Subject: Remote-controlled tracked mower for steep banks

We sell and hire out grounds equipment to roadside contractors, drainage boards and orchards. They lose people to injuries on steep grass, and they want a tracked mower that an operator steers by radio from safe, level ground. We expect to take 300 a year.

It should cut 800 mm wide. The operator must be able to set the cutting height from the handset, from 20 mm or lower up to 160 mm or higher. It has to work up, down and across banks of 40 degrees, and still make 2.5 km/h straight up the steepest. Sites have no mains supply. We want at least an hour's mowing at a time, and a stop of only a few minutes before it carries on.

For our trailers and for orchard gates it may be no more than 1,300 mm wide, 1,300 mm long and 700 mm high with its work lamp fitted. It may weigh 320 kg at most. The electrical system must be 24 V, so that our carriers can jump-start it.

Hidden stumps are a fact of life. The nose must take a 2,000 N push with both tracks gripping. Expect wet grass, dust, stones and low branches.

The operator may be 100 m away. The machine must stop if the radio link is lost, hold itself on the bank with the power off, and have a stop button on its body. The cutter and its guarding must meet ISO 5395.

A steel fabricator will build it. Its deburring drum takes pieces up to 300 mm long; anything longer is brushed by hand.

Please send us a proposal.

The designer's answer:

**What a 40 degree bank asks**

I allow 285 kg for the machine. Straight up 40 degrees, with a rolling resistance of 0.1, it needs 285 × 9.81 × (sin 40° + 0.1 cos 40°) = 2,010 N. A sprocket that moves the track 570 mm a turn has an effective radius of 90.7 mm, so each side needs 91 N m. Steering by track speed adds side scrub of about 0.84 × 2,796 × cos 40° × 0.939 / 4 = 420 N m, or 37 N m more at the sprocket that works harder. I therefore want 100 N m continuous and well over 128 N m for short spells.

**Petrol for the blades, electricity for the tracks**

An all-battery machine loses on the sites without mains. An hour at a mean 6 kW is 6 kWh, which is 153 kg of lead-acid blocks at 0.4 kWh and 10.2 kg each. Lithium would be lighter, but it still can't be refilled in minutes.

A 452 cc, 16 HP vertical-shaft engine drives the blades directly by belt. If it stood on the frame, its belts would have to follow the deck through 165 mm of lift, so it rides on the deck. That rules out shafts or belts to the sprockets, because they would have to follow the same movement. The engine also turns a 28 V, 55 A alternator, which charges two 12 V, 33 Ah batteries in series. These feed one gearmotor for each track.

**Two rotors for 800 mm**

A single 800 mm rotor at 3,600 rpm would have a tip speed of 151 m/s and need a deck over 800 mm long. Two rotors of 410 mm run at 77 m/s under a deck 700 mm long. Their spindles are 390 mm apart across the machine, so the cuts overlap by 20 mm. That would make the tips collide side by side. I stagger them by 160 mm, which puts the centres 421.5 mm apart and leaves 11.5 mm between the circles.

Each bar carries two swinging blades that give way to stones. One wedge belt drives the left spindle; another drives the right spindle and the alternator. The steel skirt reaches 4.5 mm below the blades at the sides and rear. The front is closed by rubber flaps, so that tall grass can enter.

**Lifting 100 kg and keeping it level**

Four bell cranks with 210 mm arms carry the deck. Tie rods join front to rear, so the deck stays level. Four separate actuators would need position sensing to stay in step; two actuators on front levers joined by a cross tube don't.

With engine and fuel I put the deck at 100 kg. The worst moment is 100 × 9.81 × 0.21 = 206 N m. Two 3,000 N actuators act on a lever that shrinks to 56.3 mm at the top, and give 338 N m there. Their screws are self-locking.

The deck is 816 mm wide and the rails are only 760 mm apart inside, so the rails limit the lift. A stroke of 57 mm gives a cut from 15 to 180 mm. If a limit switch fails, the deck meets the ribs under the rails 4 mm higher, before the tank reaches the canopy.

**Tracks and their drive**

Stock rubber tracks 150 mm wide run on an idler, three road wheel stations, a carrier roller and a rear sprocket. Each gearmotor has a 1,000 W, 3,000 rpm motor and a 35:1 planetary reducer. It gives 100 N m continuous and 160 N m peak, at 3,000 / 35 × 0.57 = 49 m/min, or 2.9 km/h. A spring-applied brake locks each track with the power off.

At peak, a track pulls 160 / 0.0907 = 1,760 N. A short tube takes this from the motor plate straight into the track beam. The sprocket overhangs its gearbox, whose bearing has to be checked for 1,760 N plus the preload. Its 8 mm key sees 12.8 kN on about 3 × 24 mm, or 178 MPa.

The idler sits in a slider in the beam's open end, set by an M12 screw. It can go 15 mm forward for wear and 40 mm back to free the track. In reverse at full pull it carries about 2 × 1,760 + 1,500 = 5 kN, taking 1,500 N for preload.

**A nose for stumps**

The front bar is 40 × 40 × 3 tube. Taken as freely supported between rails 800 mm apart, 2,000 N in its middle gives 400 N m. On a section modulus of 4,800 mm³ that is 83 MPa, in S235. Corner bars at 45 degrees lead the push back into the rails, and a tube hoop guards the engine.

**What is cut, cast and bought**

At 300 a year the frame, deck and box suit sawn tube and laser-cut, folded plate, welded in jigs. S355 goes where sections are tight, as in struts, ribs and cranks. Large sheets such as the deck, box and canopy get a 0.3 mm edge break by hand, since the drum won't take them.

Road and idler wheels come to 16 a machine, or 4,800 a year, so they are sand cast in grey iron and turned. The sprocket is ductile iron, cast with its teeth. Shafts, journals and pulleys are turned. Engine, gearmotors, actuators, alternator, tracks, tank, lamp and all electrics but the control board are bought.

**Stopping, and leads that move**

Two controllers at their 80 A peak take 160 A, behind a 175 A fuse and a 200 A contactor. The stop button drops the contactor, lets the brakes close and earths the ignition. The receiver has a fail-safe for a lost link.

Without a socket, a carrier would have to open the box to reach the batteries. A keyed two-pole socket for 120 A, with a spring lid, therefore sits in the rear wall beside the batteries' way out. It's wired behind the engine's 100 A fuse, so it feeds the starter's 70 A directly and the batteries through the fuse. Each machine needs a lead that has the plug at one end and two clamps at the other; it isn't in the model yet.

Three leads run from the box to the engine in a loop beside the tank, which pays out as the deck goes down. They are gripped by glands at one end and a clip on the engine bridge at the other.

**Building and servicing it**

The frame is welded and coated, then gets wheels, gearmotors, tracks, actuators and cranks. The deck is built up separately with its engine, and the frame is lowered over it. Batteries, switchgear, lid, canopy and lamp come last. Hatches let both belts be changed with the engine in place. The batteries come out once the tray above them is lifted.

**Against the brief**

- Cut of 800 mm: met, as 390 + 410 mm.
- Cutting height: range met on the rubber tread, 15 to 180 mm. Nothing shows the operator the height, so a height sensor that reads out on the handset has to be added. Spikes lift the deck wherever they don't sink in, and only 5 mm is to spare at the low end, so the lowest cut is to be checked on firm turf.
- 2.5 km/h up 40 degrees: not met as drawn, for want of spikes and of an engine approved for the slope. The speed itself is met, at 2.9 km/h. The drive torque, 91 of 100 N m, is to be tested, as the spikes add drag and the blade clutch adds weight. Grip is to be tested, since the tracks need a friction coefficient of 0.84 to hold, and up to 0.94 to climb. So are the machine's balance on its rear wheels, and the engine's oil supply and float carburettor at that tilt. Rubber seldom reaches 0.84 on wet grass, and a slide could hit someone below, so the tracks need steel spikes, which may scar turf. Their length, number and hold in the rubber have to be worked out with the track's maker and tried on wet banks. Engines of this kind are seldom approved past 30 degrees, so I need one approved for 40 in every direction. It has still to be found, and its feet and shaft checked against the bridge.
- Across and down 40 degrees: not met as drawn, for want of the same spikes and engine, and of a brake resistor. Across the bank, even with the centre of mass at 350 mm, it tips at atan(580 / 350) = 59 degrees. Side grip is to be tested. Downhill the motors can return 1,290 / 24 = 54 A before losses, but the batteries take about 10 A, so the surplus needs a brake resistor.
- An hour's mowing: to be tested. Five litres, or 3.7 kg, should last 1.8 hours at 6 kW and 0.35 kg/kWh. Refilling takes minutes, unless long climbs have drained the batteries as well.
- Size: met, 1,178 mm wide over the carrier rollers' bolts, 1,149 mm long with the idler fully forward, and about 620 mm high, within 1,300, 1,300 and 700 mm.
- Mass: met as drawn, at 285 of 320 kg. The clutch, its belt changes, the spikes, the brake resistor, the taller hoop and any heavier engine may together add only 27 kg, since at 312 kg the climb takes all of the motors' 100 N m.
- 24 V: met, once the lead is added, with a covered, fused socket for jump-starting in the box's rear wall.
- Wet grass, dust, stones and branches: to be tested, with sealed bearings, a filtered vent on the box and the hoop ahead of the engine. The hoop ends at 416 mm and the engine rises to 545 mm, so branches call for a taller one.
- 2,000 N on the nose: met for the front bar, at 83 of 235 MPa. At peak torque the tracks can push with up to 3,500 N where they grip, which gives 146 MPa in the bar. The welds and rails behind it are to be tested. Stumps lower than 261 mm pass under the bar and meet the deck, which is also to be tested.
- Range of 100 m and stop on a lost link: to be tested, with a handset that is still to be chosen.
- Holding on the bank and a stop button: brakes and button are both fitted, but the hold is not met as drawn. Locked tracks still need a friction coefficient of tan 40° = 0.84, which rubber seldom reaches on wet grass, so the hold needs the spikes too and is to be tested with them. Each brake also needs at least 82 / 35 = 2.3 N m at its motor, a rating still to be fixed.
- ISO 5395: not met as drawn, and the rest is to be tested. There is no blade clutch or brake, so the blades start with the engine and run down by themselves. That time, and what the rubber front lets through, are the main risks. The blades need an electric clutch that brakes them whenever its current is cut. The alternator then needs its own belt ahead of it, which takes a taller engine bridge and a new tensioner for the right blade belt; the clutch's room above the blades is still to be checked. If stones get through, the front needs a second row of flaps.

Three more weaknesses stay open. At full climbing power the motors take at least 2,000 / 24 = 83 A against the alternator's 55 A, so long climbs drain the batteries. Even at the controllers' full 100 A, half of the batteries' 33 Ah covers the missing 45 A for 22 minutes, or about 1 km of unbroken climb. The way down puts back little, since sealed blocks of this size take only about 10 A. An hour spent half climbing and half descending would then draw 22.5 - 5 = 17.5 Ah, just over that half, so the hour's test must include such a bank. Recharging that half at 10 A takes 1.7 hours, so the buyer's longest climb must decide whether a larger alternator is needed. The tracks stand 187 mm outside the cut on each side, so they press down grass that the next pass must lift. The buyer has still to say whether that finish will do. At the lowest cut the skirts clear the ground by only 11 mm, which suits even turf only. I must also ask whether rougher ground needs so low a cut.

The model that follows doesn't have the blade clutch, the spikes, the brake resistor, the height sensor, the taller hoop, the jump-start lead or an engine approved for 40 degrees. All seven hold up its release.

design.py (build123d, millimetres) builds the pieces and their assembly, and ends with product, the parts list, where each made piece names the folder of its shop programs. Its other words: bodies: what moves as one, the first standing still; joins: how the copies of a body hold; joints: a tree, each at 0 in the pose drawn; stops: copies that meet at the end of a range; loops: pins that close a linkage; couples: gears, screws, belts and cables; rolls: how it runs on the floor; cables: drawn only; order: each copy with the way it comes from, and how far; show: about six seconds of the product at work; along: threaded on before the wire is fixed; yearly: how many are made in a year; spec: the ratings, loads, sizes and flows of such a product; drives: what moves each axis; tools: tool points with their payload. Part 1 of 5:

FILE: design.py
"""Radio-controlled tracked slope mower, 800 mm cut. The nose points to -x; the left side is -y."""
import math
from functools import cache

from build123d import *


SIDES = (-1, 1)  # left, right
LOW = (Align.CENTER, Align.CENTER, Align.MIN)
CLEAR = {3: 3.4, 4: 4.5, 5: 5.5, 6: 6.6, 8: 9, 10: 10.5, 12: 12.5}  # clearance holes
CLINCH_HOLE, RIVET_NUT_HOLE, RIVET_NUT_HEAD = 8.7, 9, 0.6  # M6 nuts for sheet and for tube
TUBE_CORNER = 1.5  # outside radius of box tube, in walls
EDGE_BREAK = 0.3  # on the open edges of plates too long for the tumbler: brushed on by hand after the laser

# Running gear
TRACK_Y = 512
TRACK_W, TRACK_PITCH, LINKS = 150, 60, 42  # stock rubber track
CARCASS, CORDS, TREAD_H, LUG_H, CORE_BAR = 15, 6, 13, 22, 14
WHEEL_D, IDLER_D, ROLLER_D = 122, 156, 82
IDLER_AT = (-473, 112)
WHEELS_AT = ((-133, 89), (171, 89), (466, 95))
ROLLER_AT = (46, 251)
SPROCKET_AT = (410, 264)
TEETH, TIP_D = 19, 196  # half-pitch sprocket: a core bar lies in every second gap, and the odd number shares the wear
ROOT_D = TEETH * TRACK_PITCH / 2 / math.pi - 2 * CORDS
SPROCKET_HUB_D, SPROCKET_HUB_L, SPROCKET_RIM, SPROCKET_RIM_W, TOOTH_W = 60, 42, (124, 158), 19, 12
SPOKES, SPOKE_W, WINDOW_R = 4, 24, 6
SHAFT_D = 25  # gearmotor shafts and blade spindles
KEY_W, KEY_H, KEY_L, KEY_SEAT = 8, 7, 32, 4  # DIN 6885 A 8 x 7
KEYWAY_TO = SHAFT_D / 2 + 3.3
WHEEL_W, WHEEL_NOSE, WHEEL_WEB, WHEEL_RIM, WHEEL_HUB_L, WHEEL_DRAFT = 22, 1.5, 9, 6, 21, 1.2
WHEEL_BOSS, IDLER_BOSS, WHEEL_NOSE_D = 60, 72, 20
WHEEL_BEARING = (15, 32, 9, 20.4)  # 6002-2RS: bore, outside, width, inner ring
BEARING_PRESS, RING_PRESS = 0.01, 0.01  # on the diameter: M7 in housings, k5 on axles
END_FLOAT = 0.5  # one seat of each pair is deeper, so that no clamp load passes through the balls
HUB_D, HUB_L, HUB_BORE = 38, 52, 28
AXLE_L, AXLE_COLLAR, AXLE_SEAT_L = 134, 19, 86
WHEEL_BORE, WHEEL_PLAY = 14, 0.02  # the nut clamps the wheel to the bearing's inner ring
ROLLER_W, ROLLER_WALL, ROLLER_PIN, ROLLER_PLAY = 36, 3, 16, 0.3
ROLLER_COLLAR, ROLLER_OUT = 22, 13  # sets the roller out beside the guide lugs

# Frame
BEAM = (40, 80, 4)  # wide, high, wall
BEAM_X, BEAM_Z, BEAM_CORNER, BEAM_BEVEL = (-338, 490), 103, 13, 36
BEAM_TOP = BEAM_Z + BEAM[1] / 2
SLIDER, SLIDER_X = (30, 70, 3), (-500, -196)
WEAR_STRIP = (178, 18, 1.2)  # on the slider's top and inner side: 0.8 of play is left in the beam
SLIDER_Y, SLIDER_Z = TRACK_Y + WEAR_STRIP[2] / 2, BEAM_Z - WEAR_STRIP[2] / 2
TENSION_Z, TENSION_BOLT_L, TENSION_HOLE = 163, 160, 13  # the screw floats in the beam's lug
TAKE_UP, SLACKEN = 15, 40  # the idler goes forward as the track wears, and back to free it
LUG_W, LUG_T, LUG_OVER = 26, 12, 14
BEAM_LUG_X, SLIDER_LUG_X = -270, BEAM_X[0] - SLACKEN - LUG_T  # front faces
GUARD_X, GUARD_H, GUARD_W, GUARD_Y, GUARD_TAB, THIN = (-336, -152), 37, 32, 16, 26, 2
SCREEN_L, SCREEN_Z = 43, (145, 176)  # covers the tension screw ahead of the guard
RAIL, RAIL_Y, RAIL_Z, RAIL_END = (40, 40, 3), 400, 281, -50
RAIL_TOP, RAIL_IN, RAIL_OUT = RAIL_Z + RAIL[1] / 2, RAIL_Y - RAIL[0] / 2, RAIL_Y + RAIL[0] / 2
NOSE_X, NOSE_CORNER = -500, 140  # middle of the front bar; its corners run back at 45 degrees
RAIL_START = NOSE_X + NOSE_CORNER
KNOB_FROM_END, RAIL_SCREWS_X = 16, (-349, -94)
REAR_RAIL = (20, 40, 3)
REAR_RAIL_Y = RAIL_IN + REAR_RAIL[0] / 2
CROSS_Z = 260
SHEET = 3
STRUT, STRUTS_X, STRUT_ANGLE, STRUT_FOOT = (20, 30, 3), (-30, 228), 51, 511
STRUT_L = (STRUT_FOOT - RAIL_Y) / math.cos(math.radians(STRUT_ANGLE))
PLATE = 8
KNEE_X, KNEE_W, KNEE_Z, KNEE_R = -228, 22, 125, 16
RIB_DEPTH, RIB_HEAD, RIB_FOOT, RIB_FLARE = 19, (32, 18), (105, 135), 160  # the knee is a channel between two ribs
POST, POST_H, POST_Y, POST_HOLE = (25, 50, 2.5), 117, 514, (16, 23)
ANCHOR_AT, ANCHOR_H, ANCHOR_WINDOW = (-80, 340), 57, 24  # the actuator's rear pin
HOOP_D, HOOP_WALL, HOOP_X, HOOP_LEAN, HOOP_H, HOOP_JOINT = 25, 2, -456, 9, 124, 400
HOOP_Y, HOOP_R = (612, 380), (38, 60)  # corners and bend radii, lower and upper
HOOP_HALF = [(HOOP_JOINT, 0), (HOOP_Y[0], 0), (HOOP_Y[1], HOOP_H)]
HOOP_CORNERS = HOOP_HALF + [(-y, z) for y, z in HOOP_HALF[::-1]]
HOOP_TOP = (HOOP_X - HOOP_H * math.sin(math.radians(HOOP_LEAN)), RAIL_Z + HOOP_H * math.cos(math.radians(HOOP_LEAN)))
STUB_ROOT = RAIL_Y - NOSE_CORNER + (HOOP_X - NOSE_X) + RAIL[0] / 2 * math.sqrt(2)
BRACE_D, BRACE_X, BRACE_Y, BRACE_ANGLE, BRACE_R = 20, -494, 160, 34, 40
BRACE_REACH = (HOOP_TOP[0] - BRACE_X, HOOP_TOP[1] - RAIL_TOP - BRACE_D / 2)
BRACE_RISE, BRACE_LEAN = math.hypot(*BRACE_REACH), math.degrees(math.atan2(*BRACE_REACH))
BRACE_END = BRACE_Y + BRACE_RISE / math.tan(math.radians(BRACE_ANGLE))
BRACE_CORNERS = [(BRACE_END, BRACE_RISE), (BRACE_Y, 0), (-BRACE_Y, 0), (-BRACE_END, BRACE_RISE)]
SHIELD_W, SHIELD_X = 390, -513  # the middle of the plate; its top is folded back to the hoop

# Electrical box, canopy
BOX_X, BOX_L, BOX_Y, BOX_Z, BOX_H = 338, 176, 343, 240, 259
BOX_TOP, BOX_IN = BOX_Z + BOX_H, BOX_Y - SHEET
WELL_Y, SHELF_Z = 210, 337  # the battery well lies between the motors
LID_FLAT, LID_SLOPE, LID_LIP = 32, 24, 26
BOX_REAR_H = BOX_H - (BOX_L - LID_FLAT) * math.tan(math.radians(LID_SLOPE))
LID_BOLT = (16, 318)
LID_BOLTS = [(LID_BOLT[0], k * LID_BOLT[1]) for k in (-1, 0, 1)]
SEAL_FREE, SEAL_T, SEAL_X, SEAL_W = 2.4, 1.6, (6, 28), 12  # foam, squeezed by a third, to the washers under the lid
DRAIN_D, DRAINS = 8, [(490, y) for y in (-170, -60, 60, 170)]
LID_REAR_BOLT_Z = BOX_REAR_H - 14
VENT_AT, VENT_SLOT, VENT_PITCH = (404, 399), 5.5, 12.5
FAN, FAN_T, FAN_HOLES, FILTER = 80, 25, 71.5, (88, 5)  # air comes in through a filter on the right, and is blown out on the left
CATCH_AT = (324, 468)
MOTOR_Y = RAIL_Y + PLATE  # face that the gearmotor is bolted on
MOTOR_SPIGOT, MOTOR_BOLTS, MOTOR_FLANGE, MOTOR_FLANGE_T = 112, 102, 126, 10
MOTOR_PLATE_LOW, MOTOR_PLATE_TAB, GEAR_RATIO = 166, 45, 35
MOTOR_LEG, MOTOR_LEG_LOW = (64, 100), 63  # the plate's leg, behind the guard: its width at foot and head
STAY_AT, STAY_L, STAY_VENT = (BOX_X + MOTOR_LEG[0] / 2, 82), TRACK_Y - BEAM[0] / 2 - MOTOR_Y, 4  # from that leg to the track beam
MOTOR_GUARD_X, MOTOR_GUARD_Z, MOTOR_GUARD_BOLTS = (316, 484), (100, 250), [(x, 178) for x in (356, 400, 464)]
CANOPY_L, CANOPY_TILT, CANOPY_NOTCH, CANOPY_SKIRT = 210, 3, (120, 177), (48, 20)
CANOPY_BOLTS = [(x, s * y) for x, y in ((-131, 281), (-43, 281), (-14, 119)) for s in SIDES]
LAMP_BOLTS = [(-14, s * 60) for s in SIDES]
CANOPY_SCREWS = [(-54, s * 172) for s in SIDES]  # spare M6 fixings, blanked by bolts
BEARER_W, BEARER_ARM = 30, 40
LAMP_W, LAMP_H, LAMP_FRONT, LAMP_Z = 230, 114, -93, 64
BATTERY, TERMINAL_H = (130, 195, 155), 13  # U1 block
BATTERY_PAD = (80, 60, 5)  # 8 mm foam, drawn as squeezed
BATTERY_X, BATTERY_Y = BOX_X + SHEET + 1 + BATTERY[0] / 2, BATTERY[1] / 2 + 0.5
FENCE_H, FENCE_ARM, FENCE_PLAY = 25, 70, 1
TRAY_X, TRAY_Y, TRAY_BOLT_Y, TRAY_BOLT_L = (346, 440), 231, 222, 80
BATTERY_TOP = BOX_Z + SHEET + BATTERY[2]
TRAY_Z = BATTERY_TOP + BATTERY_PAD[2]
TRAY_BOLT_X, TRAY_SPACER_D, TRAY_SPACER_WALL = 404, 12, 2.5
CONTROLLER, CONTROLLER_AT, CONTROLLER_HOLES = (112, 72, 40), (440, 270), (126, 48)
BOARD, BOARD_AT, BOARD_HOLES, BOARD_T, STANDOFF_H = (70, 100), (395, 100), (60, 90), 1.6, 8
CONTACTOR_AT, RELAYS_AT, RECEIVER_AT = (392, -62), (392, -166), (392, 182)
FUSES_AT = ((392, -108), (392, 30))  # main and engine
UNIT_HOLES = 66  # fixing centres of the units on the tray
BOARD_PLUGS = {"supply": (-12, -42), "stop": (12, -42), "coils": (-27, -18), "drives": (27, -16), "throttle": (-27, 14), "receiver": (0, 42)}
GROMMET_D, GROMMET_BORE = 20, 15
GLAND_D, GLAND_L, LOOM_D = 16, 23, 8
DECK_GLANDS, LEAD_GLANDS = [(y, 422) for y in (244, 272, 300)], [(272, 392), (300, 392), (212, 472)]  # y, z in the front wall: to the engine; to actuators and lamp
CLIP_AT, CLIP_D, CLIP_REACH = (200, 250), 18, 21  # holds the three leads on the engine bridge
SHELF_GROMMETS, LAMP_GROMMET, LAMP_GROMMET_D = [(357, 248), (357, 280)], (-38, 132), 12
TIES_X, LEAD_AT, LEAD_D = (0, 170), (377.7, 294), 4.5  # y, z of an actuator's lead along the rear rail
STOP_X, PANEL_HOLE = 490, 22.3
KEY_AT, METER_AT, AERIAL_AT = (292, 394), (-292, 394), (255, 394)  # y, z on the rear wall, beside the batteries' way out
KEY_DEPTH, PANEL_DEPTH = 50, 24
JUMP_AT, JUMP_BODY, JUMP_DEPTH, JUMP_HOLES = (219, 372), (24, 44), 34, 58  # jump-start socket on the same wall, between battery and controller

# Deck lift
PIVOTS_X = (-322, 83)
LEVER_ANGLE, LEVER_L, PIN_R = 26.5, 114, 70  # the levers lean forward
ARM_L, ARM_DROOP = 210, 6
STROKE = [-46, 11]
CRANK_Y = 340
CRANK_BOSS, CRANK_EYE = 27, 18
CROSS_TUBE_D, CROSS_TUBE_WALL, CROSS_TUBE_L = 22, 4, 870
FORK_T, FORK_FOOT, FORK_W, FORK_WEB = 5, 44, 44, (54, 100)
TIE_Y, TIE_D = 353, 18
FORK_Y = (TIE_Y + 9, RAIL_OUT + 1)  # inner faces of the inner and outer cheek
JOURNAL_D, JOURNAL_L, JOURNAL_PLAY, BUSH_D, BUSH_L = 18, 11, 0.08, 20, 10
CRANK_HUB_D, CRANK_HUB_L, PIVOT_BUSH = 36, 36, (28, 25, 15)  # two bushes in each hub take the actuator's offset
BUSH_PRESS = 0.05  # wrapped bushes are this much larger than their H7 seats
SHIM, PIVOT_FLOAT = (35, 25.2, 3), 0.5  # shims either side of a hub are shared out to suit the welded frame
CRANK_IN = CRANK_Y - PLATE / 2
PIVOT_IN, PIVOT_L = CRANK_IN - SHIM[2] - PIVOT_FLOAT, CRANK_HUB_L + 2 * (SHIM[2] + PIVOT_FLOAT)
BOSS_D, BOSS_SPIGOT, BOSS_L = 30, 20, RAIL_IN - PIVOT_IN - PIVOT_L
PIN_SLEEVE_D, PIN_SLEEVE_BORE = 14, 10.2
ROD_END = (10, 14, 10.5, 26, 43, 20)  # ISO 12240-4 female M10: bore, ball width, eye width, eye, length, thread
JAM_NUT_H, TIE_THREAD, TIE_RUNOUT = 5, 25, 4
TIE_L = PIVOTS_X[1] - PIVOTS_X[0] - 2 * (ROD_END[4] + JAM_NUT_H + TIE_RUNOUT)
HANGER_FOOT = (-55, 10)


def polar(r, degrees, about=(0, 0)):
    return about[0] + r * math.cos(math.radians(degrees)), about[1] + r * math.sin(math.radians(degrees))


PIN, LEVER_TOP, ARM_END = polar(PIN_R, 90 + LEVER_ANGLE), polar(LEVER_L, 90 + LEVER_ANGLE), polar(ARM_L, -ARM_DROOP)
PINS_AT = [(x + PIN[0], RAIL_Z + PIN[1]) for x in PIVOTS_X]
HANGERS_AT = [(x + ARM_END[0], RAIL_Z + ARM_END[1]) for x in PIVOTS_X]
ACTUATOR_L = math.dist(PINS_AT[0], ANCHOR_AT)
ACTUATOR_WAY = ((PINS_AT[0][0] - ANCHOR_AT[0]) / ACTUATOR_L, 0, (PINS_AT[0][1] - ANCHOR_AT[1]) / ACTUATOR_L)

# Deck and cutter
DECK_X, DECK_Y, DECK_Z, DECK_T = (-388, 312), 408, 200, 4
SKIRT, FRONT_LIP, FLAP_DROP = 63, 36, 72  # at the sides and behind, the steel reaches 4.5 below the blades (ISO 5395: 3)
CORNER_GAP, CORNER_RELIEF = 0.5, 9  # the pan's corner seams are welded
FLAPS, FLAP_PITCH, FLAP_W, FLAP_T, FLAP_BOLTS, FLAP_TOP, FLAP_BOLT_DROP = 5, 162, 158, 5, 80, 8, 20
CURTAINS, CURTAIN_PITCH, CURTAIN_W, CURTAIN_DROP, CURTAIN_BOLTS = 3, 268, 266, 86, 190  # across the whole rear
BRIDGE_X, BRIDGE_Y, BRIDGE_H, BRIDGE_T, BRIDGE_FOOT = (-205, 268), 300, 46, 5, 34
BRIDGE_Z = DECK_Z + BRIDGE_H
BRIDGE_BOLTS = [(x, y) for x in (BRIDGE_X[0] - 21, BRIDGE_X[1] + 21) for y in (-260, 0, 260)]
ENGINE_X = -13
ENGINE_FEET = [polar(254 / 2, a) for a in (45, 135, 225, 315)]  # ride-on mower pattern, 254 circle
CRANK_D, CRANK_L, CRANK_KEY, CRANK_KEY_L = 25.4, 80, 6.35, 50.8  # 1 inch shaft, 1/4 key, tapped 7/16-20
SPINDLES_AT = [(ENGINE_X + s * 80, s * 195) for s in SIDES]  # two staggered rotors
SPINDLE_BEARING = (25, 52, 15, 33.6)  # 6205-2RS
HOUSING_D, HOUSING_L, HOUSING_FLANGE, HOUSING_FLANGE_T, HOUSING_BOLTS, HOUSING_BORE = 64, 43, 100, 10, 83, 46
HOUSING_Z = DECK_Z + 1 - HOUSING_L
SPINDLE_COLLAR, SPINDLE_COLLAR_L, SPINDLE_FLATS = 32, 3, 20
BAR_W, BAR_R, CUT_R = 56, 120, 205  # blade bar
BAR_Z = HOUSING_Z - SPINDLE_COLLAR_L - PLATE
BLADE_W, BLADE_T, BLADE_BEVEL, BLADE_HEEL, BLADE_PIN, BLADE_PLAY = 56, 5, 25, 24, 20, 0.5
BLADE_L = CUT_R - BAR_R
BLADE_BUSH_FLANGE, BLADE_SPIGOT, BAR_WASHER = (30, 4), 16, (36, 8)
SINK_D = 22.4  # ISO 10642 M10 head
# XPA belts, good for 8 kW each on these pulleys; the right one carries 6.4 kW with the alternator, the left one 5.5 at most
PULLEY_D, PULLEY_RIM, PULLEY_L, PULLEY_NOSE = 125, 17, 43, 33
BELT_W, BELT_H, BELT_TOP, GROOVE_DEPTH, GROOVE_PITCH = 11, 10, 2.8, 13.8, 15  # ISO 4183 SPA: width at the datum line, which lies 2.8 under the rim
BELTS_Z = (DECK_Z + 15, DECK_Z + 15 + GROOVE_PITCH)
DRIVE_HUB_D = 42
JOCKEY_AT, JOCKEY_D, JOCKEY_TRAVEL = (82, -167), 80, (-8, 16)  # the left belt's tensioner hangs from a slide on the bridge
SLIDE_X, SLIDE_Y, SLIDE_CORNER, SLIDE_BOLTS, SLIDE_DRAW_Y = (-62, 58), (-72, 50), 30, [(s * 24, -60) for s in SIDES], 17
ALTERNATOR_AT, ALTERNATOR_PULLEY, ALTERNATOR_H, ALTERNATOR_EARS, EAR_T = (185, 40), 80, 58, 76, 8
ALTERNATOR_SWING = (-4, 10)  # degrees about its right ear, to tension the right belt
ALTERNATOR_SLACK = -14  # its arc runs on inward to here, so that the belt goes over the pulley's rim by hand
STUD_AT, STUD_D, STUD_L = (ALTERNATOR_AT[0], ALTERNATOR_AT[1] + ALTERNATOR_EARS), 8, 25  # that ear's clinch stud lies flush below, where the belt runs by
PULLER_X, PULLER_W = (-12, 29), 24
DRAW_Z, DRAW_OVER, DRAW_BOLT_L = 31, 12, 55  # draw screws, over the bridge
DRAW_LUGS = [(JOCKEY_AT[0] + SLIDE_X[1] + JOCKEY_TRAVEL[1] + 2, JOCKEY_AT[1] + SLIDE_DRAW_Y), (ALTERNATOR_AT[0] + 58, ALTERNATOR_AT[1] - ALTERNATOR_EARS)]  # front faces
HOOD_X, HOOD_Y, HOOD_H, HOOD_FOOT, HOOD_BOLTS = (-48, 77), 102, 74, 26, [(x, s * 117) for x in (5, 55) for s in SIDES]  # about the alternator
HOOD_NOTCH = (18, 6)  # clears the right belt hatch
HATCH_D, HATCH_HOLE, HATCH_BOLT_R, HATCH_EAR, HATCH_BORE = 170, 156, 92, 10, 48  # a belt passes round its pulley's end through these
DECK_HATCH, DECK_HATCH_BOLT_R, SOCKET_HOLE = 224, 100, 26  # also covers the ways to the engine's bolts
END_WASHER, WEDGE_WASHER = (36, 11.5, 4), (16.6, 10.7, 2)
BELT_GUARD_BOLTS, BELT_GUARD_TAB = [(x, BRIDGE_Y - 16) for x in (-176, 239)], 24
UPRIGHT, UPRIGHT_AT, UPRIGHT_H, SEAT_T = (30, 90, 3), (209, 190), 144, 8
TANK_BOLTS = 58
TANK_Z = BRIDGE_Z + UPRIGHT_H + SEAT_T
TANK_X, TANK_UP, TANK_DOWN, TANK_FLANGE = (142, 298), 45, 58, 2
TANK_Y, TANK_WALL = 172, TANK_FLANGE / 2  # it holds 5 litres; its ends lie behind the uprights


# Shapes that several pieces share

def rod(d, a, b, mode=Mode.ADD):
    """A cylinder from a to b."""
    a, b = Vector(a), Vector(b)
    with Locations(Plane(origin=a, z_dir=b - a).location):
        Cylinder(d / 2, (b - a).length, align=LOW, mode=mode)


def hole(d, a, b):
    rod(d, a, b, Mode.SUBTRACT)


def holes(d, points, z0, z1):
    """Holes along z."""
    with Locations(*[(x, y, z0) for x, y in points]):
        Cylinder(d / 2, z1 - z0, align=LOW, mode=Mode.SUBTRACT)


def block(x, y, z, r=0, mode=Mode.ADD):
    """A block between the limits x, y and z, with its edges rounded by r."""
    solid = Solid.make_box(x[1] - x[0], y[1] - y[0], z[1] - z[0], Plane((x[0], y[0], z[0])))
    add(solid.fillet(r, solid.edges()) if r else solid, mode=mode)


def outline(points, plane=Plane.XY):
    """A face through the points; a third number rounds that corner."""
    with BuildSketch(plane) as sketch:
        with BuildLine():
            Polyline(*[p[:2] for p in points], close=True)
        make_face()
        for p in points:
            if len(p) > 2:
                fillet(sketch.vertices().sort_by_distance((*p[:2], 0))[0], p[2])
    return sketch.sketch


def spin(points, mode=Mode.ADD):
    """Revolves a half section (radius, z) about z."""
    revolve(outline(points, Plane.XZ), Axis.Z, mode=mode)


def bent(points, t, plane, r=None):
    """The section of sheet t thick that runs through the points, bent with an inside radius r (t if left out)."""
    ways = [(Vector(b) - Vector(a)).normalized() for a, b in zip(points, points[1:])]
    r, faces = r or t, []
    for side in (1, -1):
        faces.append([])
        for p, u, v in zip(points, ways[:1] + ways, ways + ways[-1:]):
            shift = Vector(-u.Y - v.Y, u.X + v.X) * (side * t / 2 / (1 + u.dot(v)))
            turn = u.cross(v).Z * side
            faces[-1].append((p[0] + shift.X, p[1] + shift.Y, *([r if turn > 0 else r + t] if abs(turn) > 1e-6 else [])))
    return outline(faces[0] + faces[1][::-1], plane)


def break_edges(part, t, size, welded=()):
    """Chamfers the cut outline of a plate t thick on both faces; size 0 leaves it as it comes off the laser."""
    if size:
        narrow = part.faces().filter_by(lambda face: 2 * face.area / face.outer_wire().length < t)
        broad = part.faces().filter_by(GeomType.PLANE) - narrow
        cut = narrow.edges() - ShapeList(welded)
        chamfer([edge for face in broad for edge in face.outer_wire().edges() if edge in cut], size)


def box_tube(size, x0, x1, start=0, end=0):
    """Box tube along x, with its ends mitred about z."""
    w, h, wall = size
    with BuildSketch(Plane.YZ.offset(x0 - w)) as section:
        RectangleRounded(w, h, TUBE_CORNER * wall)
        RectangleRounded(w - 2 * wall, h - 2 * wall, (TUBE_CORNER - 1) * wall, mode=Mode.SUBTRACT)
    extrude(section.sketch, x1 - x0 + 2 * w)
    a, b = (0.6 * w * math.tan(math.radians(m)) for m in (start, end))
    extrude(outline([(x0 - a, -0.6 * w), (x1 - b, -0.6 * w), (x1 + b, 0.6 * w), (x0 + a, 0.6 * w)]), h, both=True, mode=Mode.INTERSECT)


def sleeve(d, bore, length, lead=0.3):
    """A turned sleeve on z = 0, with broken outer edges."""
    with BuildPart() as part:
        spin([(bore / 2, 0), (d / 2 - lead, 0), (d / 2, lead), (d / 2, length - lead), (d / 2 - lead, length), (bore / 2, length)])
    return part.part


def ring(d, bore, length):
    with BuildPart() as part:
        Cylinder(d / 2, length, align=LOW)
        Cylinder(bore / 2, length, align=LOW, mode=Mode.SUBTRACT)
    return part.part


def keyseat(w, length, floor, z):
    """A round-ended seat in the +x side of a shaft."""
    with BuildSketch(Plane.YZ.offset(floor)) as seat:
        with Locations((0, z)):
            SlotOverall(length, w, rotation=90)
    extrude(seat.sketch, 2 * w, mode=Mode.SUBTRACT)


def runs(wheels):
    """The outward direction of each straight run of a belt that goes anticlockwise round the wheels (x, y, radius)."""
    return [math.degrees(math.atan2(v - y, u - x) - math.acos((r - q) / math.hypot(u - x, v - y)))
            for (x, y, r), (u, v, q) in zip(wheels, wheels[1:] + wheels[:1])]


def wraps(wheels):
    """For each wheel: the direction at which the belt meets it, and the angle that it wraps."""
    out = runs(wheels)
    return [(out[k - 1], (out[k] - out[k - 1]) % 360) for k in range(len(wheels))]


def belt_line(wheels, out=0):
    """The closed line round the wheels, out from their rims."""
    arcs = [[polar(r + out, a + f * wrap, (x, y)) for f in (0, 0.5, 1)] for (x, y, r), (a, wrap) in zip(wheels, wraps(wheels))]
    edges = []
    for arc, following in zip(arcs, arcs[1:] + arcs[:1]):
        edges += [Edge.make_three_point_arc(*arc), Edge.make_line(arc[2], following[0])]
    return Wire(edges)


def belt_legs(wheels, out):
    """The lengths of arc and straight run in turn, out from the rims."""
    return [(math.radians(wrap) * (r + out), math.sqrt((u - x) ** 2 + (v - y) ** 2 - (r - q) ** 2))
            for (x, y, r), (u, v, q), (_, wrap) in zip(wheels, wheels[1:] + wheels[:1], wraps(wheels))]


def belt_length(wheels, out=0):
    return sum(map(sum, belt_legs(wheels, out)))


def belt_spot(wheels, out, s):
    """The point on the rims' line, and the outward direction, at s along the belt."""
    s %= belt_length(wheels, out)
    for (x, y, r), (a, wrap), (arc, run) in zip(wheels, wraps(wheels), belt_legs(wheels, out)):
        if s <= arc + run:
            way = a + wrap * min(s / arc, 1)
            return polar(max(s - arc, 0), way + 90, polar(r, way, (x, y))), way
        s -= arc + run


# The track's inner face
TRACK_WHEELS = [(*ROLLER_AT, ROLLER_D / 2), (*IDLER_AT, IDLER_D / 2), *[(*at, WHEEL_D / 2) for at in WHEELS_AT], (*SPROCKET_AT, ROOT_D / 2)]
HALF_LINK = belt_length(TRACK_WHEELS, CORDS) / (2 * LINKS)
TRACK_SPOTS = [belt_spot(TRACK_WHEELS, CORDS, belt_legs(TRACK_WHEELS, CORDS)[0][0] / 2 + k * HALF_LINK) for k in range(2 * LINKS)]  # core bar and window in turn
MESHING = [way for at, way in TRACK_SPOTS if abs(math.dist(at, SPROCKET_AT) - ROOT_D / 2) < 1e-6]
SPROCKET_PHASE = MESHING[len(MESHING) // 2] + 180 / TEETH
BELT_WHEELS = ([(ENGINE_X, 0, PULLEY_D / 2), (*SPINDLES_AT[0], PULLEY_D / 2), (*JOCKEY_AT, JOCKEY_D / 2)],
               [(ENGINE_X, 0, PULLEY_D / 2), (*ALTERNATOR_AT, ALTERNATOR_PULLEY / 2), (*SPINDLES_AT[1], PULLEY_D / 2)])


# Frame: MIG-welded tube and plate, powder coated blue

def make_track_beam():
    with BuildPart() as part:
        box_tube(BEAM, *BEAM_X)
        for x, way in zip(BEAM_X, (1, -1)):
            low = -BEAM[1] / 2
            extrude(outline([(x, low), (x + way * BEAM_CORNER / math.tan(math.radians(BEAM_BEVEL)), low), (x, low + BEAM_CORNER)], Plane.XZ), BEAM[0], both=True, mode=Mode.SUBTRACT)
        for x, z in WHEELS_AT:
            hole(HUB_D + 0.2, (x, -BEAM[0], z - BEAM_Z), (x, BEAM[0], z - BEAM_Z))
    return part.part


def make_wheel_hub():
    """Welded through the beam; its two bearing seats are bored after welding."""
    seat, width = (WHEEL_BEARING[1] - BEARING_PRESS) / 2, WHEEL_BEARING[2]
    half = [(HUB_BORE / 2, HUB_L / 2 - width), (seat, HUB_L / 2 - width), (seat, HUB_L / 2 - 0.5), (seat + 0.5, HUB_L / 2), (HUB_D / 2 - 0.5, HUB_L / 2), (HUB_D / 2, HUB_L / 2 - 0.5)]
    with BuildPart() as part:
        spin(half + [(r, -z) for r, z in half[::-1]])
        holes(2 * seat, [(0, 0)], width - HUB_L / 2, width - HUB_L / 2 + END_FLOAT)
    return part.part


def make_slider():
    with BuildPart() as part:
        box_tube(SLIDER, *SLIDER_X)
        hole(HUB_D + 0.2, (IDLER_AT[0], -SLIDER[0], IDLER_AT[1] - SLIDER_Z), (IDLER_AT[0], SLIDER[0], IDLER_AT[1] - SLIDER_Z))
    return part.part


def make_wear_strip():
    with BuildPart() as part:
        Box(*WEAR_STRIP, align=LOW)
    return part.part


def lug(foot, bore, w=LUG_W, over=LUG_OVER, t=LUG_T):
    with BuildPart() as part:
        extrude(outline([(-w / 2, -foot), (w / 2, -foot), (w / 2, over, 6), (-w / 2, over, 6)]), t, dir=(0, 0, 1))
        holes(bore, [(0, 0)], 0, t)
    return part.part


def make_beam_lug():
    return lug(TENSION_Z - BEAM_TOP, TENSION_HOLE)


def make_slider_lug():
    return lug(TENSION_Z - SLIDER_Z - SLIDER[1] / 2, 12)  # tapped M12


def make_screw_screen():
    """Origin at its front edge, on the floor line."""
    with BuildPart() as part:
        extrude(outline([(0, SCREEN_Z[0]), (SCREEN_L, SCREEN_Z[0], 3), (SCREEN_L, SCREEN_Z[1], 3), (0, SCREEN_Z[1], 3)]), THIN, dir=(0, 0, 1))
    return part.part


def make_tensioner_guard():
    """A wall with a tab at each end; spanners reach the thrust nuts between the tabs."""
    half = (GUARD_X[1] - GUARD_X[0]) / 2
    window = half - GUARD_TAB
    with BuildPart() as part:
        section = bent([(THIN / 2, 0), (THIN / 2, GUARD_H - THIN / 2), (GUARD_W, GUARD_H - THIN / 2)], THIN, Plane.YZ)
        extrude(section, half, both=True)
        block((-window, window), (0, GUARD_W), (GUARD_H - 3 * THIN, GUARD_H), mode=Mode.SUBTRACT)
        block((THIN - window, window - THIN), (0, THIN), (0, GUARD_H))
    return part.part


def make_roller_post():
    with BuildPart() as part:
        box_tube(POST, 0, POST_H)
        for d, x in (POST_HOLE, (CLEAR[10], ROLLER_AT[1] - BEAM_TOP)):
            hole(d, (x, -POST[0], 0), (x, POST[0], 0))
        hole(ROLLER_PIN + 0.2, (x, 0, 0), (x, POST[0], 0))  # the sleeve passes the outer wall and bears on the inner one
    return part.part


def make_strut():
    with BuildPart() as part:
        box_tube(STRUT, 0, STRUT_L, STRUT_ANGLE - 90, STRUT_ANGLE)
    return part.part


def make_knee():
    """Flat bar from the rail's underside to the beam, clear of the deck."""
    with BuildPart() as part:
        points = [(0, RAIL_TOP - RAIL[1] - KNEE_Z), (0, 0), (TRACK_Y - BEAM[0] / 2 - RAIL_OUT + PLATE / 2, 0)]
        extrude(bent(points, PLATE, Plane.YZ, KNEE_R), KNEE_W / 2, both=True)
    return part.part


def make_knee_rib():
    """Carries the track's side loads from beam to rail; x runs outward from the knee's inner face."""
    under, beam, (reach, head) = RAIL_TOP - RAIL[1], TRACK_Y - BEAM[0] / 2 - RAIL_OUT + PLATE, RIB_HEAD
    with BuildPart() as part:
        extrude(outline([(0, RIB_FOOT[0], 24), (beam, RIB_FOOT[0]), (beam, RIB_FOOT[1]), (RIB_DEPTH, RIB_FLARE, 20), (RIB_DEPTH, under - RIB_DEPTH + PLATE, 8), (PLATE, under),
                         (PLATE - reach, under), (PLATE - reach, under - head, 6), (0, under - head, 4)]), PLATE / 2, both=True)
    return part.part


def make_rail():
    """+y is the outer side."""
    with BuildPart() as part:
        box_tube(RAIL, RAIL_START, RAIL_END, -22.5)
        hole(BOSS_SPIGOT + 0.2, (PIVOTS_X[0], -RAIL[0], 0), (PIVOTS_X[0], RAIL[0], 0))
        for x in RAIL_SCREWS_X:
            hole(RIVET_NUT_HOLE, (x, RAIL[0], 0), (x, RAIL[0] / 4, 0))  # spare M6 fixings, blanked by screws
    return part.part


def make_rear_rail():
    with BuildPart() as part:
        box_tube(REAR_RAIL, RAIL_END + SHEET, BOX_X)
        hole(BOSS_SPIGOT + 0.2, (PIVOTS_X[1], -REAR_RAIL[0], 0), (PIVOTS_X[1], REAR_RAIL[0], 0))
    return part.part


def pivot_boss(rail):
    """Welded through both walls of a rail, so that the pivot bolt clamps solid steel; z = 0 is the rail's inner face"""
    r, bore = BOSS_SPIGOT / 2, CLEAR[12] / 2
    with BuildPart() as part:
        spin([(bore, -BOSS_L), (BOSS_D / 2, -BOSS_L), (BOSS_D / 2, 0), (r, 0), (r, rail[0] - 0.5), (r - 0.5, rail[0]), (bore, rail[0])])
    return part.part


def make_front_boss():
    return pivot_boss(RAIL)


def make_rear_boss():
    return pivot_boss(REAR_RAIL)


def make_tube_cap():
    with BuildPart() as part:
        with BuildSketch():
            RectangleRounded(RAIL[0], RAIL[1], TUBE_CORNER * RAIL[2])
            Circle(3, mode=Mode.SUBTRACT)  # vent
        extrude(amount=SHEET)
    return part.part


def make_front_bar():
    with BuildPart() as part:
        box_tube(RAIL, NOSE_CORNER - RAIL_Y, RAIL_Y - NOSE_CORNER, -22.5, 22.5)
    return part.part


def make_corner_bar():
    length = NOSE_CORNER * math.sqrt(2)
    with BuildPart() as part:
        box_tube(RAIL, 0, length, -22.5, 22.5)
        hole(RIVET_NUT_HOLE, (length - KNOB_FROM_END, RAIL[0], 0), (length - KNOB_FROM_END, RAIL[0] / 4, 0))  # for the knob
    return part.part


def make_cross_member():
    with BuildPart() as part:
        box_tube(REAR_RAIL, -RAIL_IN, RAIL_IN)
    return part.part


def make_actuator_post():
    """x points up, +z to the nose."""
    pin = ANCHOR_AT[1] - RAIL_TOP
    with BuildPart() as part:
        box_tube(RAIL, 0, ANCHOR_H)
        hole(PIN_SLEEVE_D + 0.2, (pin, -RAIL[0], 0), (pin, RAIL[0], 0))
        hole(ANCHOR_WINDOW, (pin, 0, RAIL[1]), (pin, 0, RAIL[1] / 4))
    return part.part


def bent_tube(d, corners, radii):
    """Round tube through corners in the YZ plane."""
    with BuildPart() as part:
        path = Wire.make_polygon([(0, y, z) for y, z in corners], close=False)
        for (y, z), r in zip(corners[1:], radii):
            path = path.fillet_2d(r, [path.vertices().sort_by_distance((0, y, z))[0]])
        with BuildSketch(Plane(origin=path @ 0, z_dir=path % 0)):
            Circle(d / 2)
            Circle(d / 2 - HOOP_WALL, mode=Mode.SUBTRACT)
        sweep(path=path)
    return part.part


def make_bumper_hoop():
    return bent_tube(HOOP_D, HOOP_CORNERS, HOOP_R + HOOP_R[::-1])


def make_bumper_stub():
    with BuildPart() as part:
        rod(HOOP_D, (-HOOP_D, 0, 0), (HOOP_JOINT - STUB_ROOT, 0, 0))
        hole(HOOP_D - 2 * HOOP_WALL, (-HOOP_D, 0, 0), (HOOP_JOINT - STUB_ROOT, 0, 0))
        split(bisect_by=Plane(origin=(0, 0, 0), z_dir=(1, -1, 0)))
    return part.part


def make_bumper_brace():
    with BuildPart() as part:
        add(bent_tube(BRACE_D, BRACE_CORNERS, (BRACE_R, BRACE_R)))
        hole(HOOP_D, (0, -HOOP_JOINT, BRACE_RISE), (0, HOOP_JOINT, BRACE_RISE))  # notched to the hoop
    return part.part


def make_bumper_plate(brushed=EDGE_BREAK):
    with BuildPart() as part:
        top = HOOP_TOP[1] - RAIL_TOP
        extrude(bent([(0, 0), (0, top), (HOOP_TOP[0] - HOOP_D / 2 - SHIELD_X, top)], SHEET, Plane.XZ), SHIELD_W / 2, both=True)
        break_edges(part, SHEET, brushed)
    return part.part


def square_pattern(pitch, about=(0, 0)):
    return [(about[0] + a * pitch / 2, about[1] + b * pitch / 2) for a in SIDES for b in SIDES]


def make_motor_plate():
    x0, x1 = BOX_X - SPROCKET_AT[0], BOX_X + BOX_L - SPROCKET_AT[0]
    z0, z1, rail = MOTOR_PLATE_LOW - SPROCKET_AT[1], SHELF_Z - SHEET - SPROCKET_AT[1], RAIL_Z - SPROCKET_AT[1]
    foot = MOTOR_LEG_LOW - SPROCKET_AT[1]
    with BuildPart() as part:
        extrude(outline([(x0, foot, 8), (x0 + MOTOR_LEG[0], foot, 8), (x0 + MOTOR_LEG[1], z0, 20), (x1 - 35, z0, 12), (x1, z0 + 70, 12), (x1, z1), (x0, z1), (x0, rail + 14, 5),
                         (x0 - MOTOR_PLATE_TAB, rail + 14, 5), (x0 - MOTOR_PLATE_TAB, rail - 14, 5), (x0, rail - 14, 5)]), PLATE, dir=(0, 0, 1))
        holes(MOTOR_SPIGOT + 0.5, [(0, 0)], 0, PLATE)
        holes(8, square_pattern(MOTOR_BOLTS), 0, PLATE)  # M8
        holes(6, [(x - SPROCKET_AT[0], z - SPROCKET_AT[1]) for x, z in MOTOR_GUARD_BOLTS], 0, PLATE)  # M6
    return part.part


def make_motor_stay():
    """Takes the track's pull from the motor plate into the beam; it lies flat, with its vent below"""
    with BuildPart() as part:
        box_tube(POST, 0, STAY_L)
        hole(STAY_VENT, (STAY_L / 2, -POST[0], 0), (STAY_L / 2, 0, 0))
    return part.part


def make_motor_guard():
    """Keeps cuttings off the sprocket."""
    (x0, x1), (z0, z1), (u, v) = MOTOR_GUARD_X, MOTOR_GUARD_Z, (c - MOTOR_FLANGE / 2 - 2 for c in SPROCKET_AT)
    with BuildPart() as part:
        extrude(outline([(x0, z0, 8), (x1, z0, 16), (x1, v, 4), (u, v, 12), (u, z1, 4), (x0, z1, 4)]), SHEET, dir=(0, 0, 1))
        holes(CLEAR[6], MOTOR_GUARD_BOLTS, 0, SHEET)
    return part.part


# Electrical box: its pieces have their origin at the middle of its lower front edge

def make_box_front(brushed=EDGE_BREAK):
    with BuildPart() as part:
        top = BOX_H - SHEET / 2
        extrude(bent([(SHEET / 2, 0), (SHEET / 2, top), (LID_FLAT - 3, top)], SHEET, Plane.XZ), BOX_IN, both=True)
        block((0, SHEET), (-RAIL_Y, RAIL_Y), (0, SHELF_Z - BOX_Z))  # closes the motor bays
        holes(CLINCH_HOLE, LID_BOLTS, BOX_H - SHEET, BOX_H)
        for d, (y, z) in [(GLAND_D + 0.2, at) for at in DECK_GLANDS + LEAD_GLANDS] + [(CLINCH_HOLE, (s * CATCH_AT[0], CATCH_AT[1])) for s in SIDES]:
            hole(d, (0, y, z - BOX_Z), (SHEET, y, z - BOX_Z))
        break_edges(part, SHEET, brushed)
    return part.part


def make_box_tub(brushed=EDGE_BREAK):
    wall = (BOX_L - SHEET, BOX_L)
    with BuildPart() as part:
        extrude(bent([(SHEET, SHEET / 2), (BOX_L - SHEET / 2, SHEET / 2), (BOX_L - SHEET / 2, BOX_REAR_H - 2)], SHEET, Plane.XZ), WELL_Y, both=True)
        block(wall, (-BOX_IN, BOX_IN), (5 * SHEET, BOX_REAR_H - 2))
        block(wall, (-RAIL_Y, RAIL_Y), (5 * SHEET, SHELF_Z - BOX_Z))
        holes(DRAIN_D, [(x - BOX_X, y) for x, y in DRAINS], 0, SHEET)
        w, h = (c / 2 + 0.5 for c in JUMP_BODY)
        block(wall, (JUMP_AT[0] - w, JUMP_AT[0] + w), (JUMP_AT[1] - BOX_Z - h, JUMP_AT[1] - BOX_Z + h), mode=Mode.SUBTRACT)
        jump_screws = [(4, (JUMP_AT[0], JUMP_AT[1] + s * JUMP_HOLES / 2)) for s in SIDES]  # M4
        for d, (y, z) in [(PANEL_HOLE, at) for at in (KEY_AT, METER_AT, AERIAL_AT)] + [(CLINCH_HOLE, (s * LID_BOLT[1], BOX_Z + LID_REAR_BOLT_Z)) for s in SIDES] + jump_screws:
            hole(d, (wall[0], y, z - BOX_Z), (wall[1], y, z - BOX_Z))
        break_edges(part, SHEET, brushed)
    return part.part


CONTROLLER_SCREWS = [(a * CONTROLLER_HOLES[0] / 2, b * CONTROLLER_HOLES[1] / 2) for a in SIDES for b in SIDES]


def make_left_shelf():
    """Roof and inner wall of a motor bay; it carries that motor's controller."""
    top = SHELF_Z - BOX_Z
    with BuildPart() as part:
        points = [(SHEET / 2 - WELL_Y, SHEET), (SHEET / 2 - WELL_Y, top - SHEET / 2), (-MOTOR_Y, top - SHEET / 2)]
        extrude(bent(points, SHEET, Plane.YZ.offset(SHEET)), BOX_L - 2 * SHEET, dir=(1, 0, 0))
        x = BOX_L - SHEET
        extrude(outline([(x, SHEET), (x - 4, SHEET), (x, SHEET + 4)], Plane.XZ), WELL_Y + 1, both=True, mode=Mode.SUBTRACT)
        tapped = [(CONTROLLER_AT[0] + x, CONTROLLER_AT[1] + y) for x, y in CONTROLLER_SCREWS]  # M3
        for d, places in ((GROMMET_D, SHELF_GROMMETS), (CLINCH_HOLE, [(TRAY_BOLT_X, TRAY_BOLT_Y)]), (3, tapped)):
            holes(d, [(x - BOX_X, -y) for x, y in places], top - SHEET, top)
    return part.part


def make_right_shelf():
    with BuildPart() as part:
        mirror(make_left_shelf(), Plane.XZ)
    return part.part


def make_box_side():
    vent = (VENT_AT[0] - BOX_X, VENT_AT[1] - BOX_Z)
    with BuildPart() as part:
        low = SHELF_Z - BOX_Z
        extrude(outline([(0, low), (BOX_L, low), (BOX_L, BOX_REAR_H, 6), (LID_FLAT, BOX_H, 6), (0, BOX_H, 4)]), SHEET, dir=(0, 0, 1))
        with BuildSketch():  # woven vent: four groups of three slots
            with Locations(vent):
                with PolarLocations(0, 4, start_angle=45):
                    for k, length in enumerate((36, 31, 22)):
                        with Locations((length / 2 + VENT_PITCH / 4, VENT_PITCH * (k + 0.25) + VENT_SLOT / 2)):
                            SlotOverall(length, VENT_SLOT)
        extrude(amount=SHEET, mode=Mode.SUBTRACT)
        holes(3, square_pattern(FAN_HOLES, vent), 0, SHEET)  # M3 for fan or filter
    return part.part


def lid_spot(x):
    """On the lid's slope, z pointing out."""
    z = BOX_H + THIN / math.cos(math.radians(LID_SLOPE)) - (x - BOX_X - LID_FLAT) * math.tan(math.radians(LID_SLOPE))
    return Location((x - BOX_X, 0, z), (0, LID_SLOPE, 0))


def make_box_lid(brushed=EDGE_BREAK):
    half = THIN / 2
    knee, eave = (half * math.tan(math.radians(a / 2)) for a in (LID_SLOPE, 90 - LID_SLOPE))
    with BuildPart() as part:
        points = [(0, BOX_H + half), (LID_FLAT + knee, BOX_H + half), (BOX_L + half, BOX_REAR_H + eave), (BOX_L + half, BOX_REAR_H - LID_LIP)]
        extrude(bent(points, THIN, Plane.XZ), BOX_Y, both=True)
        holes(CLEAR[6], LID_BOLTS, BOX_H, BOX_H + THIN)
        for s in SIDES:
            hole(CLEAR[6], (BOX_L, s * LID_BOLT[1], LID_REAR_BOLT_Z - SEAL_T), (BOX_L + THIN, s * LID_BOLT[1], LID_REAR_BOLT_Z - SEAL_T))
        with Locations(lid_spot(STOP_X)):
            Cylinder(PANEL_HOLE / 2, 4 * THIN, mode=Mode.SUBTRACT)
        break_edges(part, THIN, brushed)
    return part.part


def make_lid_seal():
    """Under the lid's front and sides, as thick as it is when free; the rear lip sheds water by itself"""
    end, z = BOX_L - 8, BOX_H + SEAL_T
    top = [(SEAL_X[0], z), (LID_FLAT, z), (end, z - (end - LID_FLAT) * math.tan(math.radians(LID_SLOPE)))]
    with BuildPart() as part:
        extrude(outline(top + [(u, v - SEAL_FREE) for u, v in top[::-1]], Plane.XZ), BOX_Y, both=True)
        block((SEAL_X[1], BOX_L), (SEAL_W - BOX_Y, BOX_Y - SEAL_W), (0, z), mode=Mode.SUBTRACT)
        holes(WASHERS[6][0] + 0.2, LID_BOLTS, z - SEAL_FREE, z)
    return part.part


def make_box_tab():
    """Black tab on each front corner of the box."""
    with BuildPart() as part:
        extrude(outline([(-11, 11, 6), (-11, -24, 6), (0, -62, 2), (11, -24, 6), (11, 11, 6)]), SHEET, dir=(0, 0, 1))
        holes(CLEAR[6], [(0, 0)], 0, SHEET)
    return part.part


def make_canopy_bearer():
    x, y = CANOPY_BOLTS[1]
    w = BEARER_ARM / 2
    half = [(-0.4, y + w), (x - w, y + w, 8), (x - w, y - w, 8), (-BEARER_W, y - w, 12)]
    with BuildPart() as part:
        extrude(outline(half + [(p[0], -p[1], *p[2:]) for p in half[::-1]]), PLATE, dir=(0, 0, -1))
        holes(6, CANOPY_BOLTS + LAMP_BOLTS, -PLATE, 0)  # M6
    return part.part


def make_canopy(brushed=EDGE_BREAK):
    edge, (notch_x, notch_y), (skirt_x, skirt_h) = BOX_Y - 2 * THIN, CANOPY_NOTCH, CANOPY_SKIRT
    half = [(-1, edge - 8, 4), (-skirt_x, edge - 8, 2), (-skirt_x, edge), (-CANOPY_L, edge), (-CANOPY_L, notch_y, 14), (-notch_x, notch_y, 14)]
    with BuildPart() as part:
        extrude(outline(half + [(p[0], -p[1], *p[2:]) for p in half[::-1]]), THIN, dir=(0, 0, 1))
        for s in SIDES:
            points = [(s * (edge - 4), THIN / 2), (s * (BOX_Y - THIN / 2), THIN / 2), (s * (BOX_Y - THIN / 2), THIN - skirt_h)]
            extrude(bent(points, THIN, Plane.YZ.offset(-CANOPY_L)), CANOPY_L - skirt_x, dir=(1, 0, 0))
        holes(CLEAR[6], CANOPY_BOLTS + LAMP_BOLTS, 0, THIN)
        holes(CLINCH_HOLE, CANOPY_SCREWS, 0, THIN)
        holes(LAMP_GROMMET_D, [LAMP_GROMMET], 0, THIN)
        break_edges(part, THIN, brushed)
    return part.part


UNITS_AT = (CONTACTOR_AT, *FUSES_AT, RELAYS_AT, RECEIVER_AT)
UNIT_SCREWS = [(x + k * UNIT_HOLES / 2, y) for x, y in UNITS_AT for k in SIDES]
BOARD_SCREWS = [(a * BOARD_HOLES[0] / 2, b * BOARD_HOLES[1] / 2) for a in SIDES for b in SIDES]

def make_battery_tray():
    """Holds the batteries down and carries the switchgear"""
    with BuildPart() as part:
        extrude(outline([(TRAY_X[0], -TRAY_Y, 6), (TRAY_X[1], -TRAY_Y, 6), (TRAY_X[1], TRAY_Y, 6), (TRAY_X[0], TRAY_Y, 6)]), BRIDGE_T, dir=(0, 0, 1))
        holes(CLEAR[6], [(TRAY_BOLT_X, s * TRAY_BOLT_Y) for s in SIDES], 0, BRIDGE_T)
        holes(4, UNIT_SCREWS, 0, BRIDGE_T)  # M4
        holes(3, [(BOARD_AT[0] + x, BOARD_AT[1] + y) for x, y in BOARD_SCREWS], 0, BRIDGE_T)  # M3
    return part.part


def make_battery_fence():
    """Welded to the floor; with the front wall it shuts the batteries in on all sides"""
    x, y = BATTERY[0] / 2 + FENCE_PLAY + SHEET / 2, BATTERY_Y + BATTERY[1] / 2 + FENCE_PLAY + SHEET / 2
    with BuildPart() as part:
        extrude(bent([(x - FENCE_ARM, -y), (x, -y), (x, y), (x - FENCE_ARM, y)], SHEET, Plane.XY), FENCE_H, dir=(0, 0, 1))
    return part.part


def make_tray_spacer():
    """The tray's bolts clamp through these, and the foam pads take up the batteries' tolerance"""
    return ring(TRAY_SPACER_D, TRAY_SPACER_D - 2 * TRAY_SPACER_WALL, TRAY_Z - SHELF_Z)


def make_control_board():
    """Mixes the receiver's channels and drives the relay coils"""
    with BuildPart() as part:
        with BuildSketch():
            Rectangle(*BOARD)
            with Locations(*BOARD_SCREWS):
                Circle(3.2 / 2, mode=Mode.SUBTRACT)
        extrude(amount=BOARD_T)
    return part.part


# Wheels and sprockets

def wheel_section(d, boss):
    """A dished casting; z = 0 bears on the bearing's inner ring."""
    bore, r, back, web, face = WHEEL_BORE / 2, d / 2, WHEEL_NOSE, WHEEL_NOSE + WHEEL_WEB, WHEEL_NOSE + WHEEL_W
    return [(bore + 0.5, 0), (WHEEL_NOSE_D / 2, 0), (WHEEL_NOSE_D / 2, back), (r - 1, back), (r, back + 1), (r, face - 1), (r - 1, face),
            (r - WHEEL_RIM, face), (r - WHEEL_RIM - WHEEL_DRAFT, web, 3), (boss / 2 + WHEEL_DRAFT, web, 3), (boss / 2, WHEEL_HUB_L),
            (bore, WHEEL_HUB_L), (bore, 0.5)]


def make_road_wheel():
    with BuildPart() as part:
        spin(wheel_section(WHEEL_D, WHEEL_BOSS))
    return part.part


def make_idler_wheel():
    with BuildPart() as part:
        spin(wheel_section(IDLER_D, IDLER_BOSS))
    return part.part


def axle_section():
    """From the middle to one end: collar, bearing seat, wheel seat, M12."""
    r, collar = (WHEEL_BEARING[0] + RING_PRESS) / 2, HUB_L / 2 - WHEEL_BEARING[2]
    seat = (WHEEL_BORE - WHEEL_PLAY) / 2
    return [(AXLE_COLLAR / 2, collar), (r, collar), (r, HUB_L / 2 - 1), (seat, HUB_L / 2), (seat, AXLE_SEAT_L / 2 - 1), (seat - 0.5, AXLE_SEAT_L / 2),
            (6, AXLE_SEAT_L / 2), (6, AXLE_L / 2 - 1.2), (4.8, AXLE_L / 2)]


def make_axle():
    half = axle_section() + [(0, AXLE_L / 2)]
    with BuildPart() as part:
        spin(half + [(r, -z) for r, z in half[::-1]])
    return part.part


def sprocket_casting(stock=0):
    """Parted at z = 0, with draft both ways."""
    def teeth(z, less):
        step, root, edges = 360 / TEETH, ROOT_D / 2 - less, []
        flank = ((ROOT_D, -5), (ROOT_D + 6, -3.8), (TIP_D, -1.8), (TIP_D, 1.8), (ROOT_D + 6, 3.8), (ROOT_D, 5))
        for k in range(TEETH):
            tooth = [(*polar(d / 2 - less, k * step + a - math.copysign(0.6 * less, a)), z) for d, a in flank]
            edges += [Edge.make_line(a, b) for a, b in zip(tooth, tooth[1:])]
            edges += [Edge.make_three_point_arc(tooth[-1], *[(*polar(root, k * step + a), z) for a in (step / 2, step + flank[0][1] + 0.6 * less)])]
        return Face(Wire(edges))

    def window(z, more):
        with BuildSketch(Plane.XY.offset(z)) as sketch:
            Circle(inner - 1 + more)
            Circle(hub + 1 - more, mode=Mode.SUBTRACT)
            with Locations((SPOKE_W / 2 - more, SPOKE_W / 2 - more)):
                Rectangle(outer, outer, align=Align.MIN, mode=Mode.INTERSECT)
            fillet(sketch.vertices(), WINDOW_R + more)
        return sketch.sketch.face()

    inner, outer = (d / 2 for d in SPROCKET_RIM)
    hub, end, rim, web = SPROCKET_HUB_D / 2, SPROCKET_HUB_L / 2 + stock, SPROCKET_RIM_W / 2, TOOTH_W / 2
    with BuildPart() as part:
        loft([teeth(-web, 0.5), teeth(0, 0), teeth(web, 0.5)], ruled=True)
        holes(inner + outer, [(0, 0)], -rim, rim)
        half = [(0, end), (hub - 2 - (end - rim) * 0.3, end), (hub - 2, web, 2), (inner + 2, web, 2), (inner + 3.5, rim, 2), (outer - 1, rim, 2)]
        spin(half + [(outer, 0)] + [(p[0], -p[1], *p[2:]) for p in half[::-1]])
        for k in range(SPOKES):
            loft([window(z, more).rotate(Axis.Z, 360 * k / SPOKES) for z, more in ((-web - 1, 0.5), (0, 0), (web + 1, 0.5))], ruled=True, mode=Mode.SUBTRACT)
    return part.part


def make_sprocket():
    end = SPROCKET_HUB_L / 2
    with BuildPart() as part:
        add(sprocket_casting())
        spin([(0, -end), (SHAFT_D / 2 + 0.5, -end), (SHAFT_D / 2, 0.5 - end), (SHAFT_D / 2, end), (0, end)], Mode.SUBTRACT)
        block((0, KEYWAY_TO), (-KEY_W / 2, KEY_W / 2), (-end, end), mode=Mode.SUBTRACT)
    return part.part


def roller_moulding():
    """Rim, web and hub of one wall, parted at the web."""
    r, bore, w, t = ROLLER_D / 2, ROLLER_PIN / 2 - 0.5, ROLLER_W / 2, ROLLER_WALL
    half = [(bore + 0.2, w), (bore + t + 0.1, w), (bore + t + 0.5, t / 2, 1), (r - t - 0.2, t / 2, 1), (r - t + 0.2, w), (r - 0.3, w, 1)]
    with BuildPart() as part:
        spin([(bore, 0)] + half + [(r, 0)] + [(p[0], -p[1], *p[2:]) for p in half[::-1]])
    return part.part


def make_carrier_roller():
    """Moulded nylon with a reamed bore; it runs on the track's flat inner face."""
    with BuildPart() as part:
        add(roller_moulding())
        holes(ROLLER_PIN, [(0, 0)], -ROLLER_W, ROLLER_W)
    return part.part


ROLLER_END = ROLLER_OUT + ROLLER_W + 1
ROLLER_SLEEVE_ENDS, ROLLER_COLLAR_FROM = (POST[2] - POST[0], ROLLER_END), 0.5


def make_roller_sleeve():
    """z = 0 is the post's outer face."""
    bore, r, journal, collar, (z0, z1) = CLEAR[10] / 2, ROLLER_PIN / 2, (ROLLER_PIN - ROLLER_PLAY) / 2, ROLLER_COLLAR / 2, ROLLER_SLEEVE_ENDS
    with BuildPart() as part:
        spin([(bore, z0), (r - 0.5, z0), (r, z0 + 0.5), (r, ROLLER_COLLAR_FROM), (collar, ROLLER_COLLAR_FROM), (collar, ROLLER_OUT), (journal, ROLLER_OUT),
              (journal, z1 - 0.5), (journal - 0.5, z1), (bore, z1)])
    return part.part


# Deck lift

def crank_plate(top):
    """Bell crank about the origin: the lever points up, the arm to the rear."""
    with BuildPart() as part:
        with BuildSketch():
            for end in (top, ARM_END):
                add(Face(belt_line([(0, 0, CRANK_BOSS), (*end, CRANK_EYE)])))
        extrude(amount=PLATE / 2, both=True)
        holes(CRANK_HUB_D + 0.2, [(0, 0)], -PLATE, PLATE)
        holes(BUSH_D, [ARM_END], -PLATE, PLATE)
        holes(CLEAR[10], [PIN], -PLATE, PLATE)
    return part.part


def make_front_crank(brushed=EDGE_BREAK):
    with BuildPart() as part:
        add(crank_plate(LEVER_TOP))
        holes(CROSS_TUBE_D + 0.3, [LEVER_TOP], -PLATE, PLATE)
        break_edges(part, PLATE, brushed)
    return part.part


def make_rear_crank():
    return crank_plate(PIN)


def make_crank_hub():
    """Welded through its crank and bored afterwards"""
    r, bore = CRANK_HUB_D / 2, PIVOT_BUSH[0] / 2
    half = [(bore, CRANK_HUB_L / 2 - 0.5), (bore + 0.5, CRANK_HUB_L / 2), (r - 0.5, CRANK_HUB_L / 2), (r, CRANK_HUB_L / 2 - 0.5)]
    with BuildPart() as part:
        spin(half + [(u, -z) for u, z in half[::-1]])
    return part.part


def make_fork_cheek():
    """Origin at the crank's pivot, y along the lever."""
    tip = CRANK_EYE - 2
    with BuildPart() as part:
        with BuildSketch():
            with BuildLine():
                Polyline((-tip, LEVER_L), (-FORK_W / 2, FORK_WEB[1]), (-FORK_W / 2, FORK_FOOT), (FORK_W / 2, FORK_FOOT), (tip, LEVER_L))
                ThreePointArc((tip, LEVER_L), (0, LEVER_L + tip), (-tip, LEVER_L))
            make_face()
        extrude(amount=FORK_T / 2, both=True)
        holes(CROSS_TUBE_D + 0.3, [(0, LEVER_L)], -FORK_T, FORK_T)
        holes(PIN_SLEEVE_D + 0.3, [(0, PIN_R)], -FORK_T, FORK_T)
    return part.part
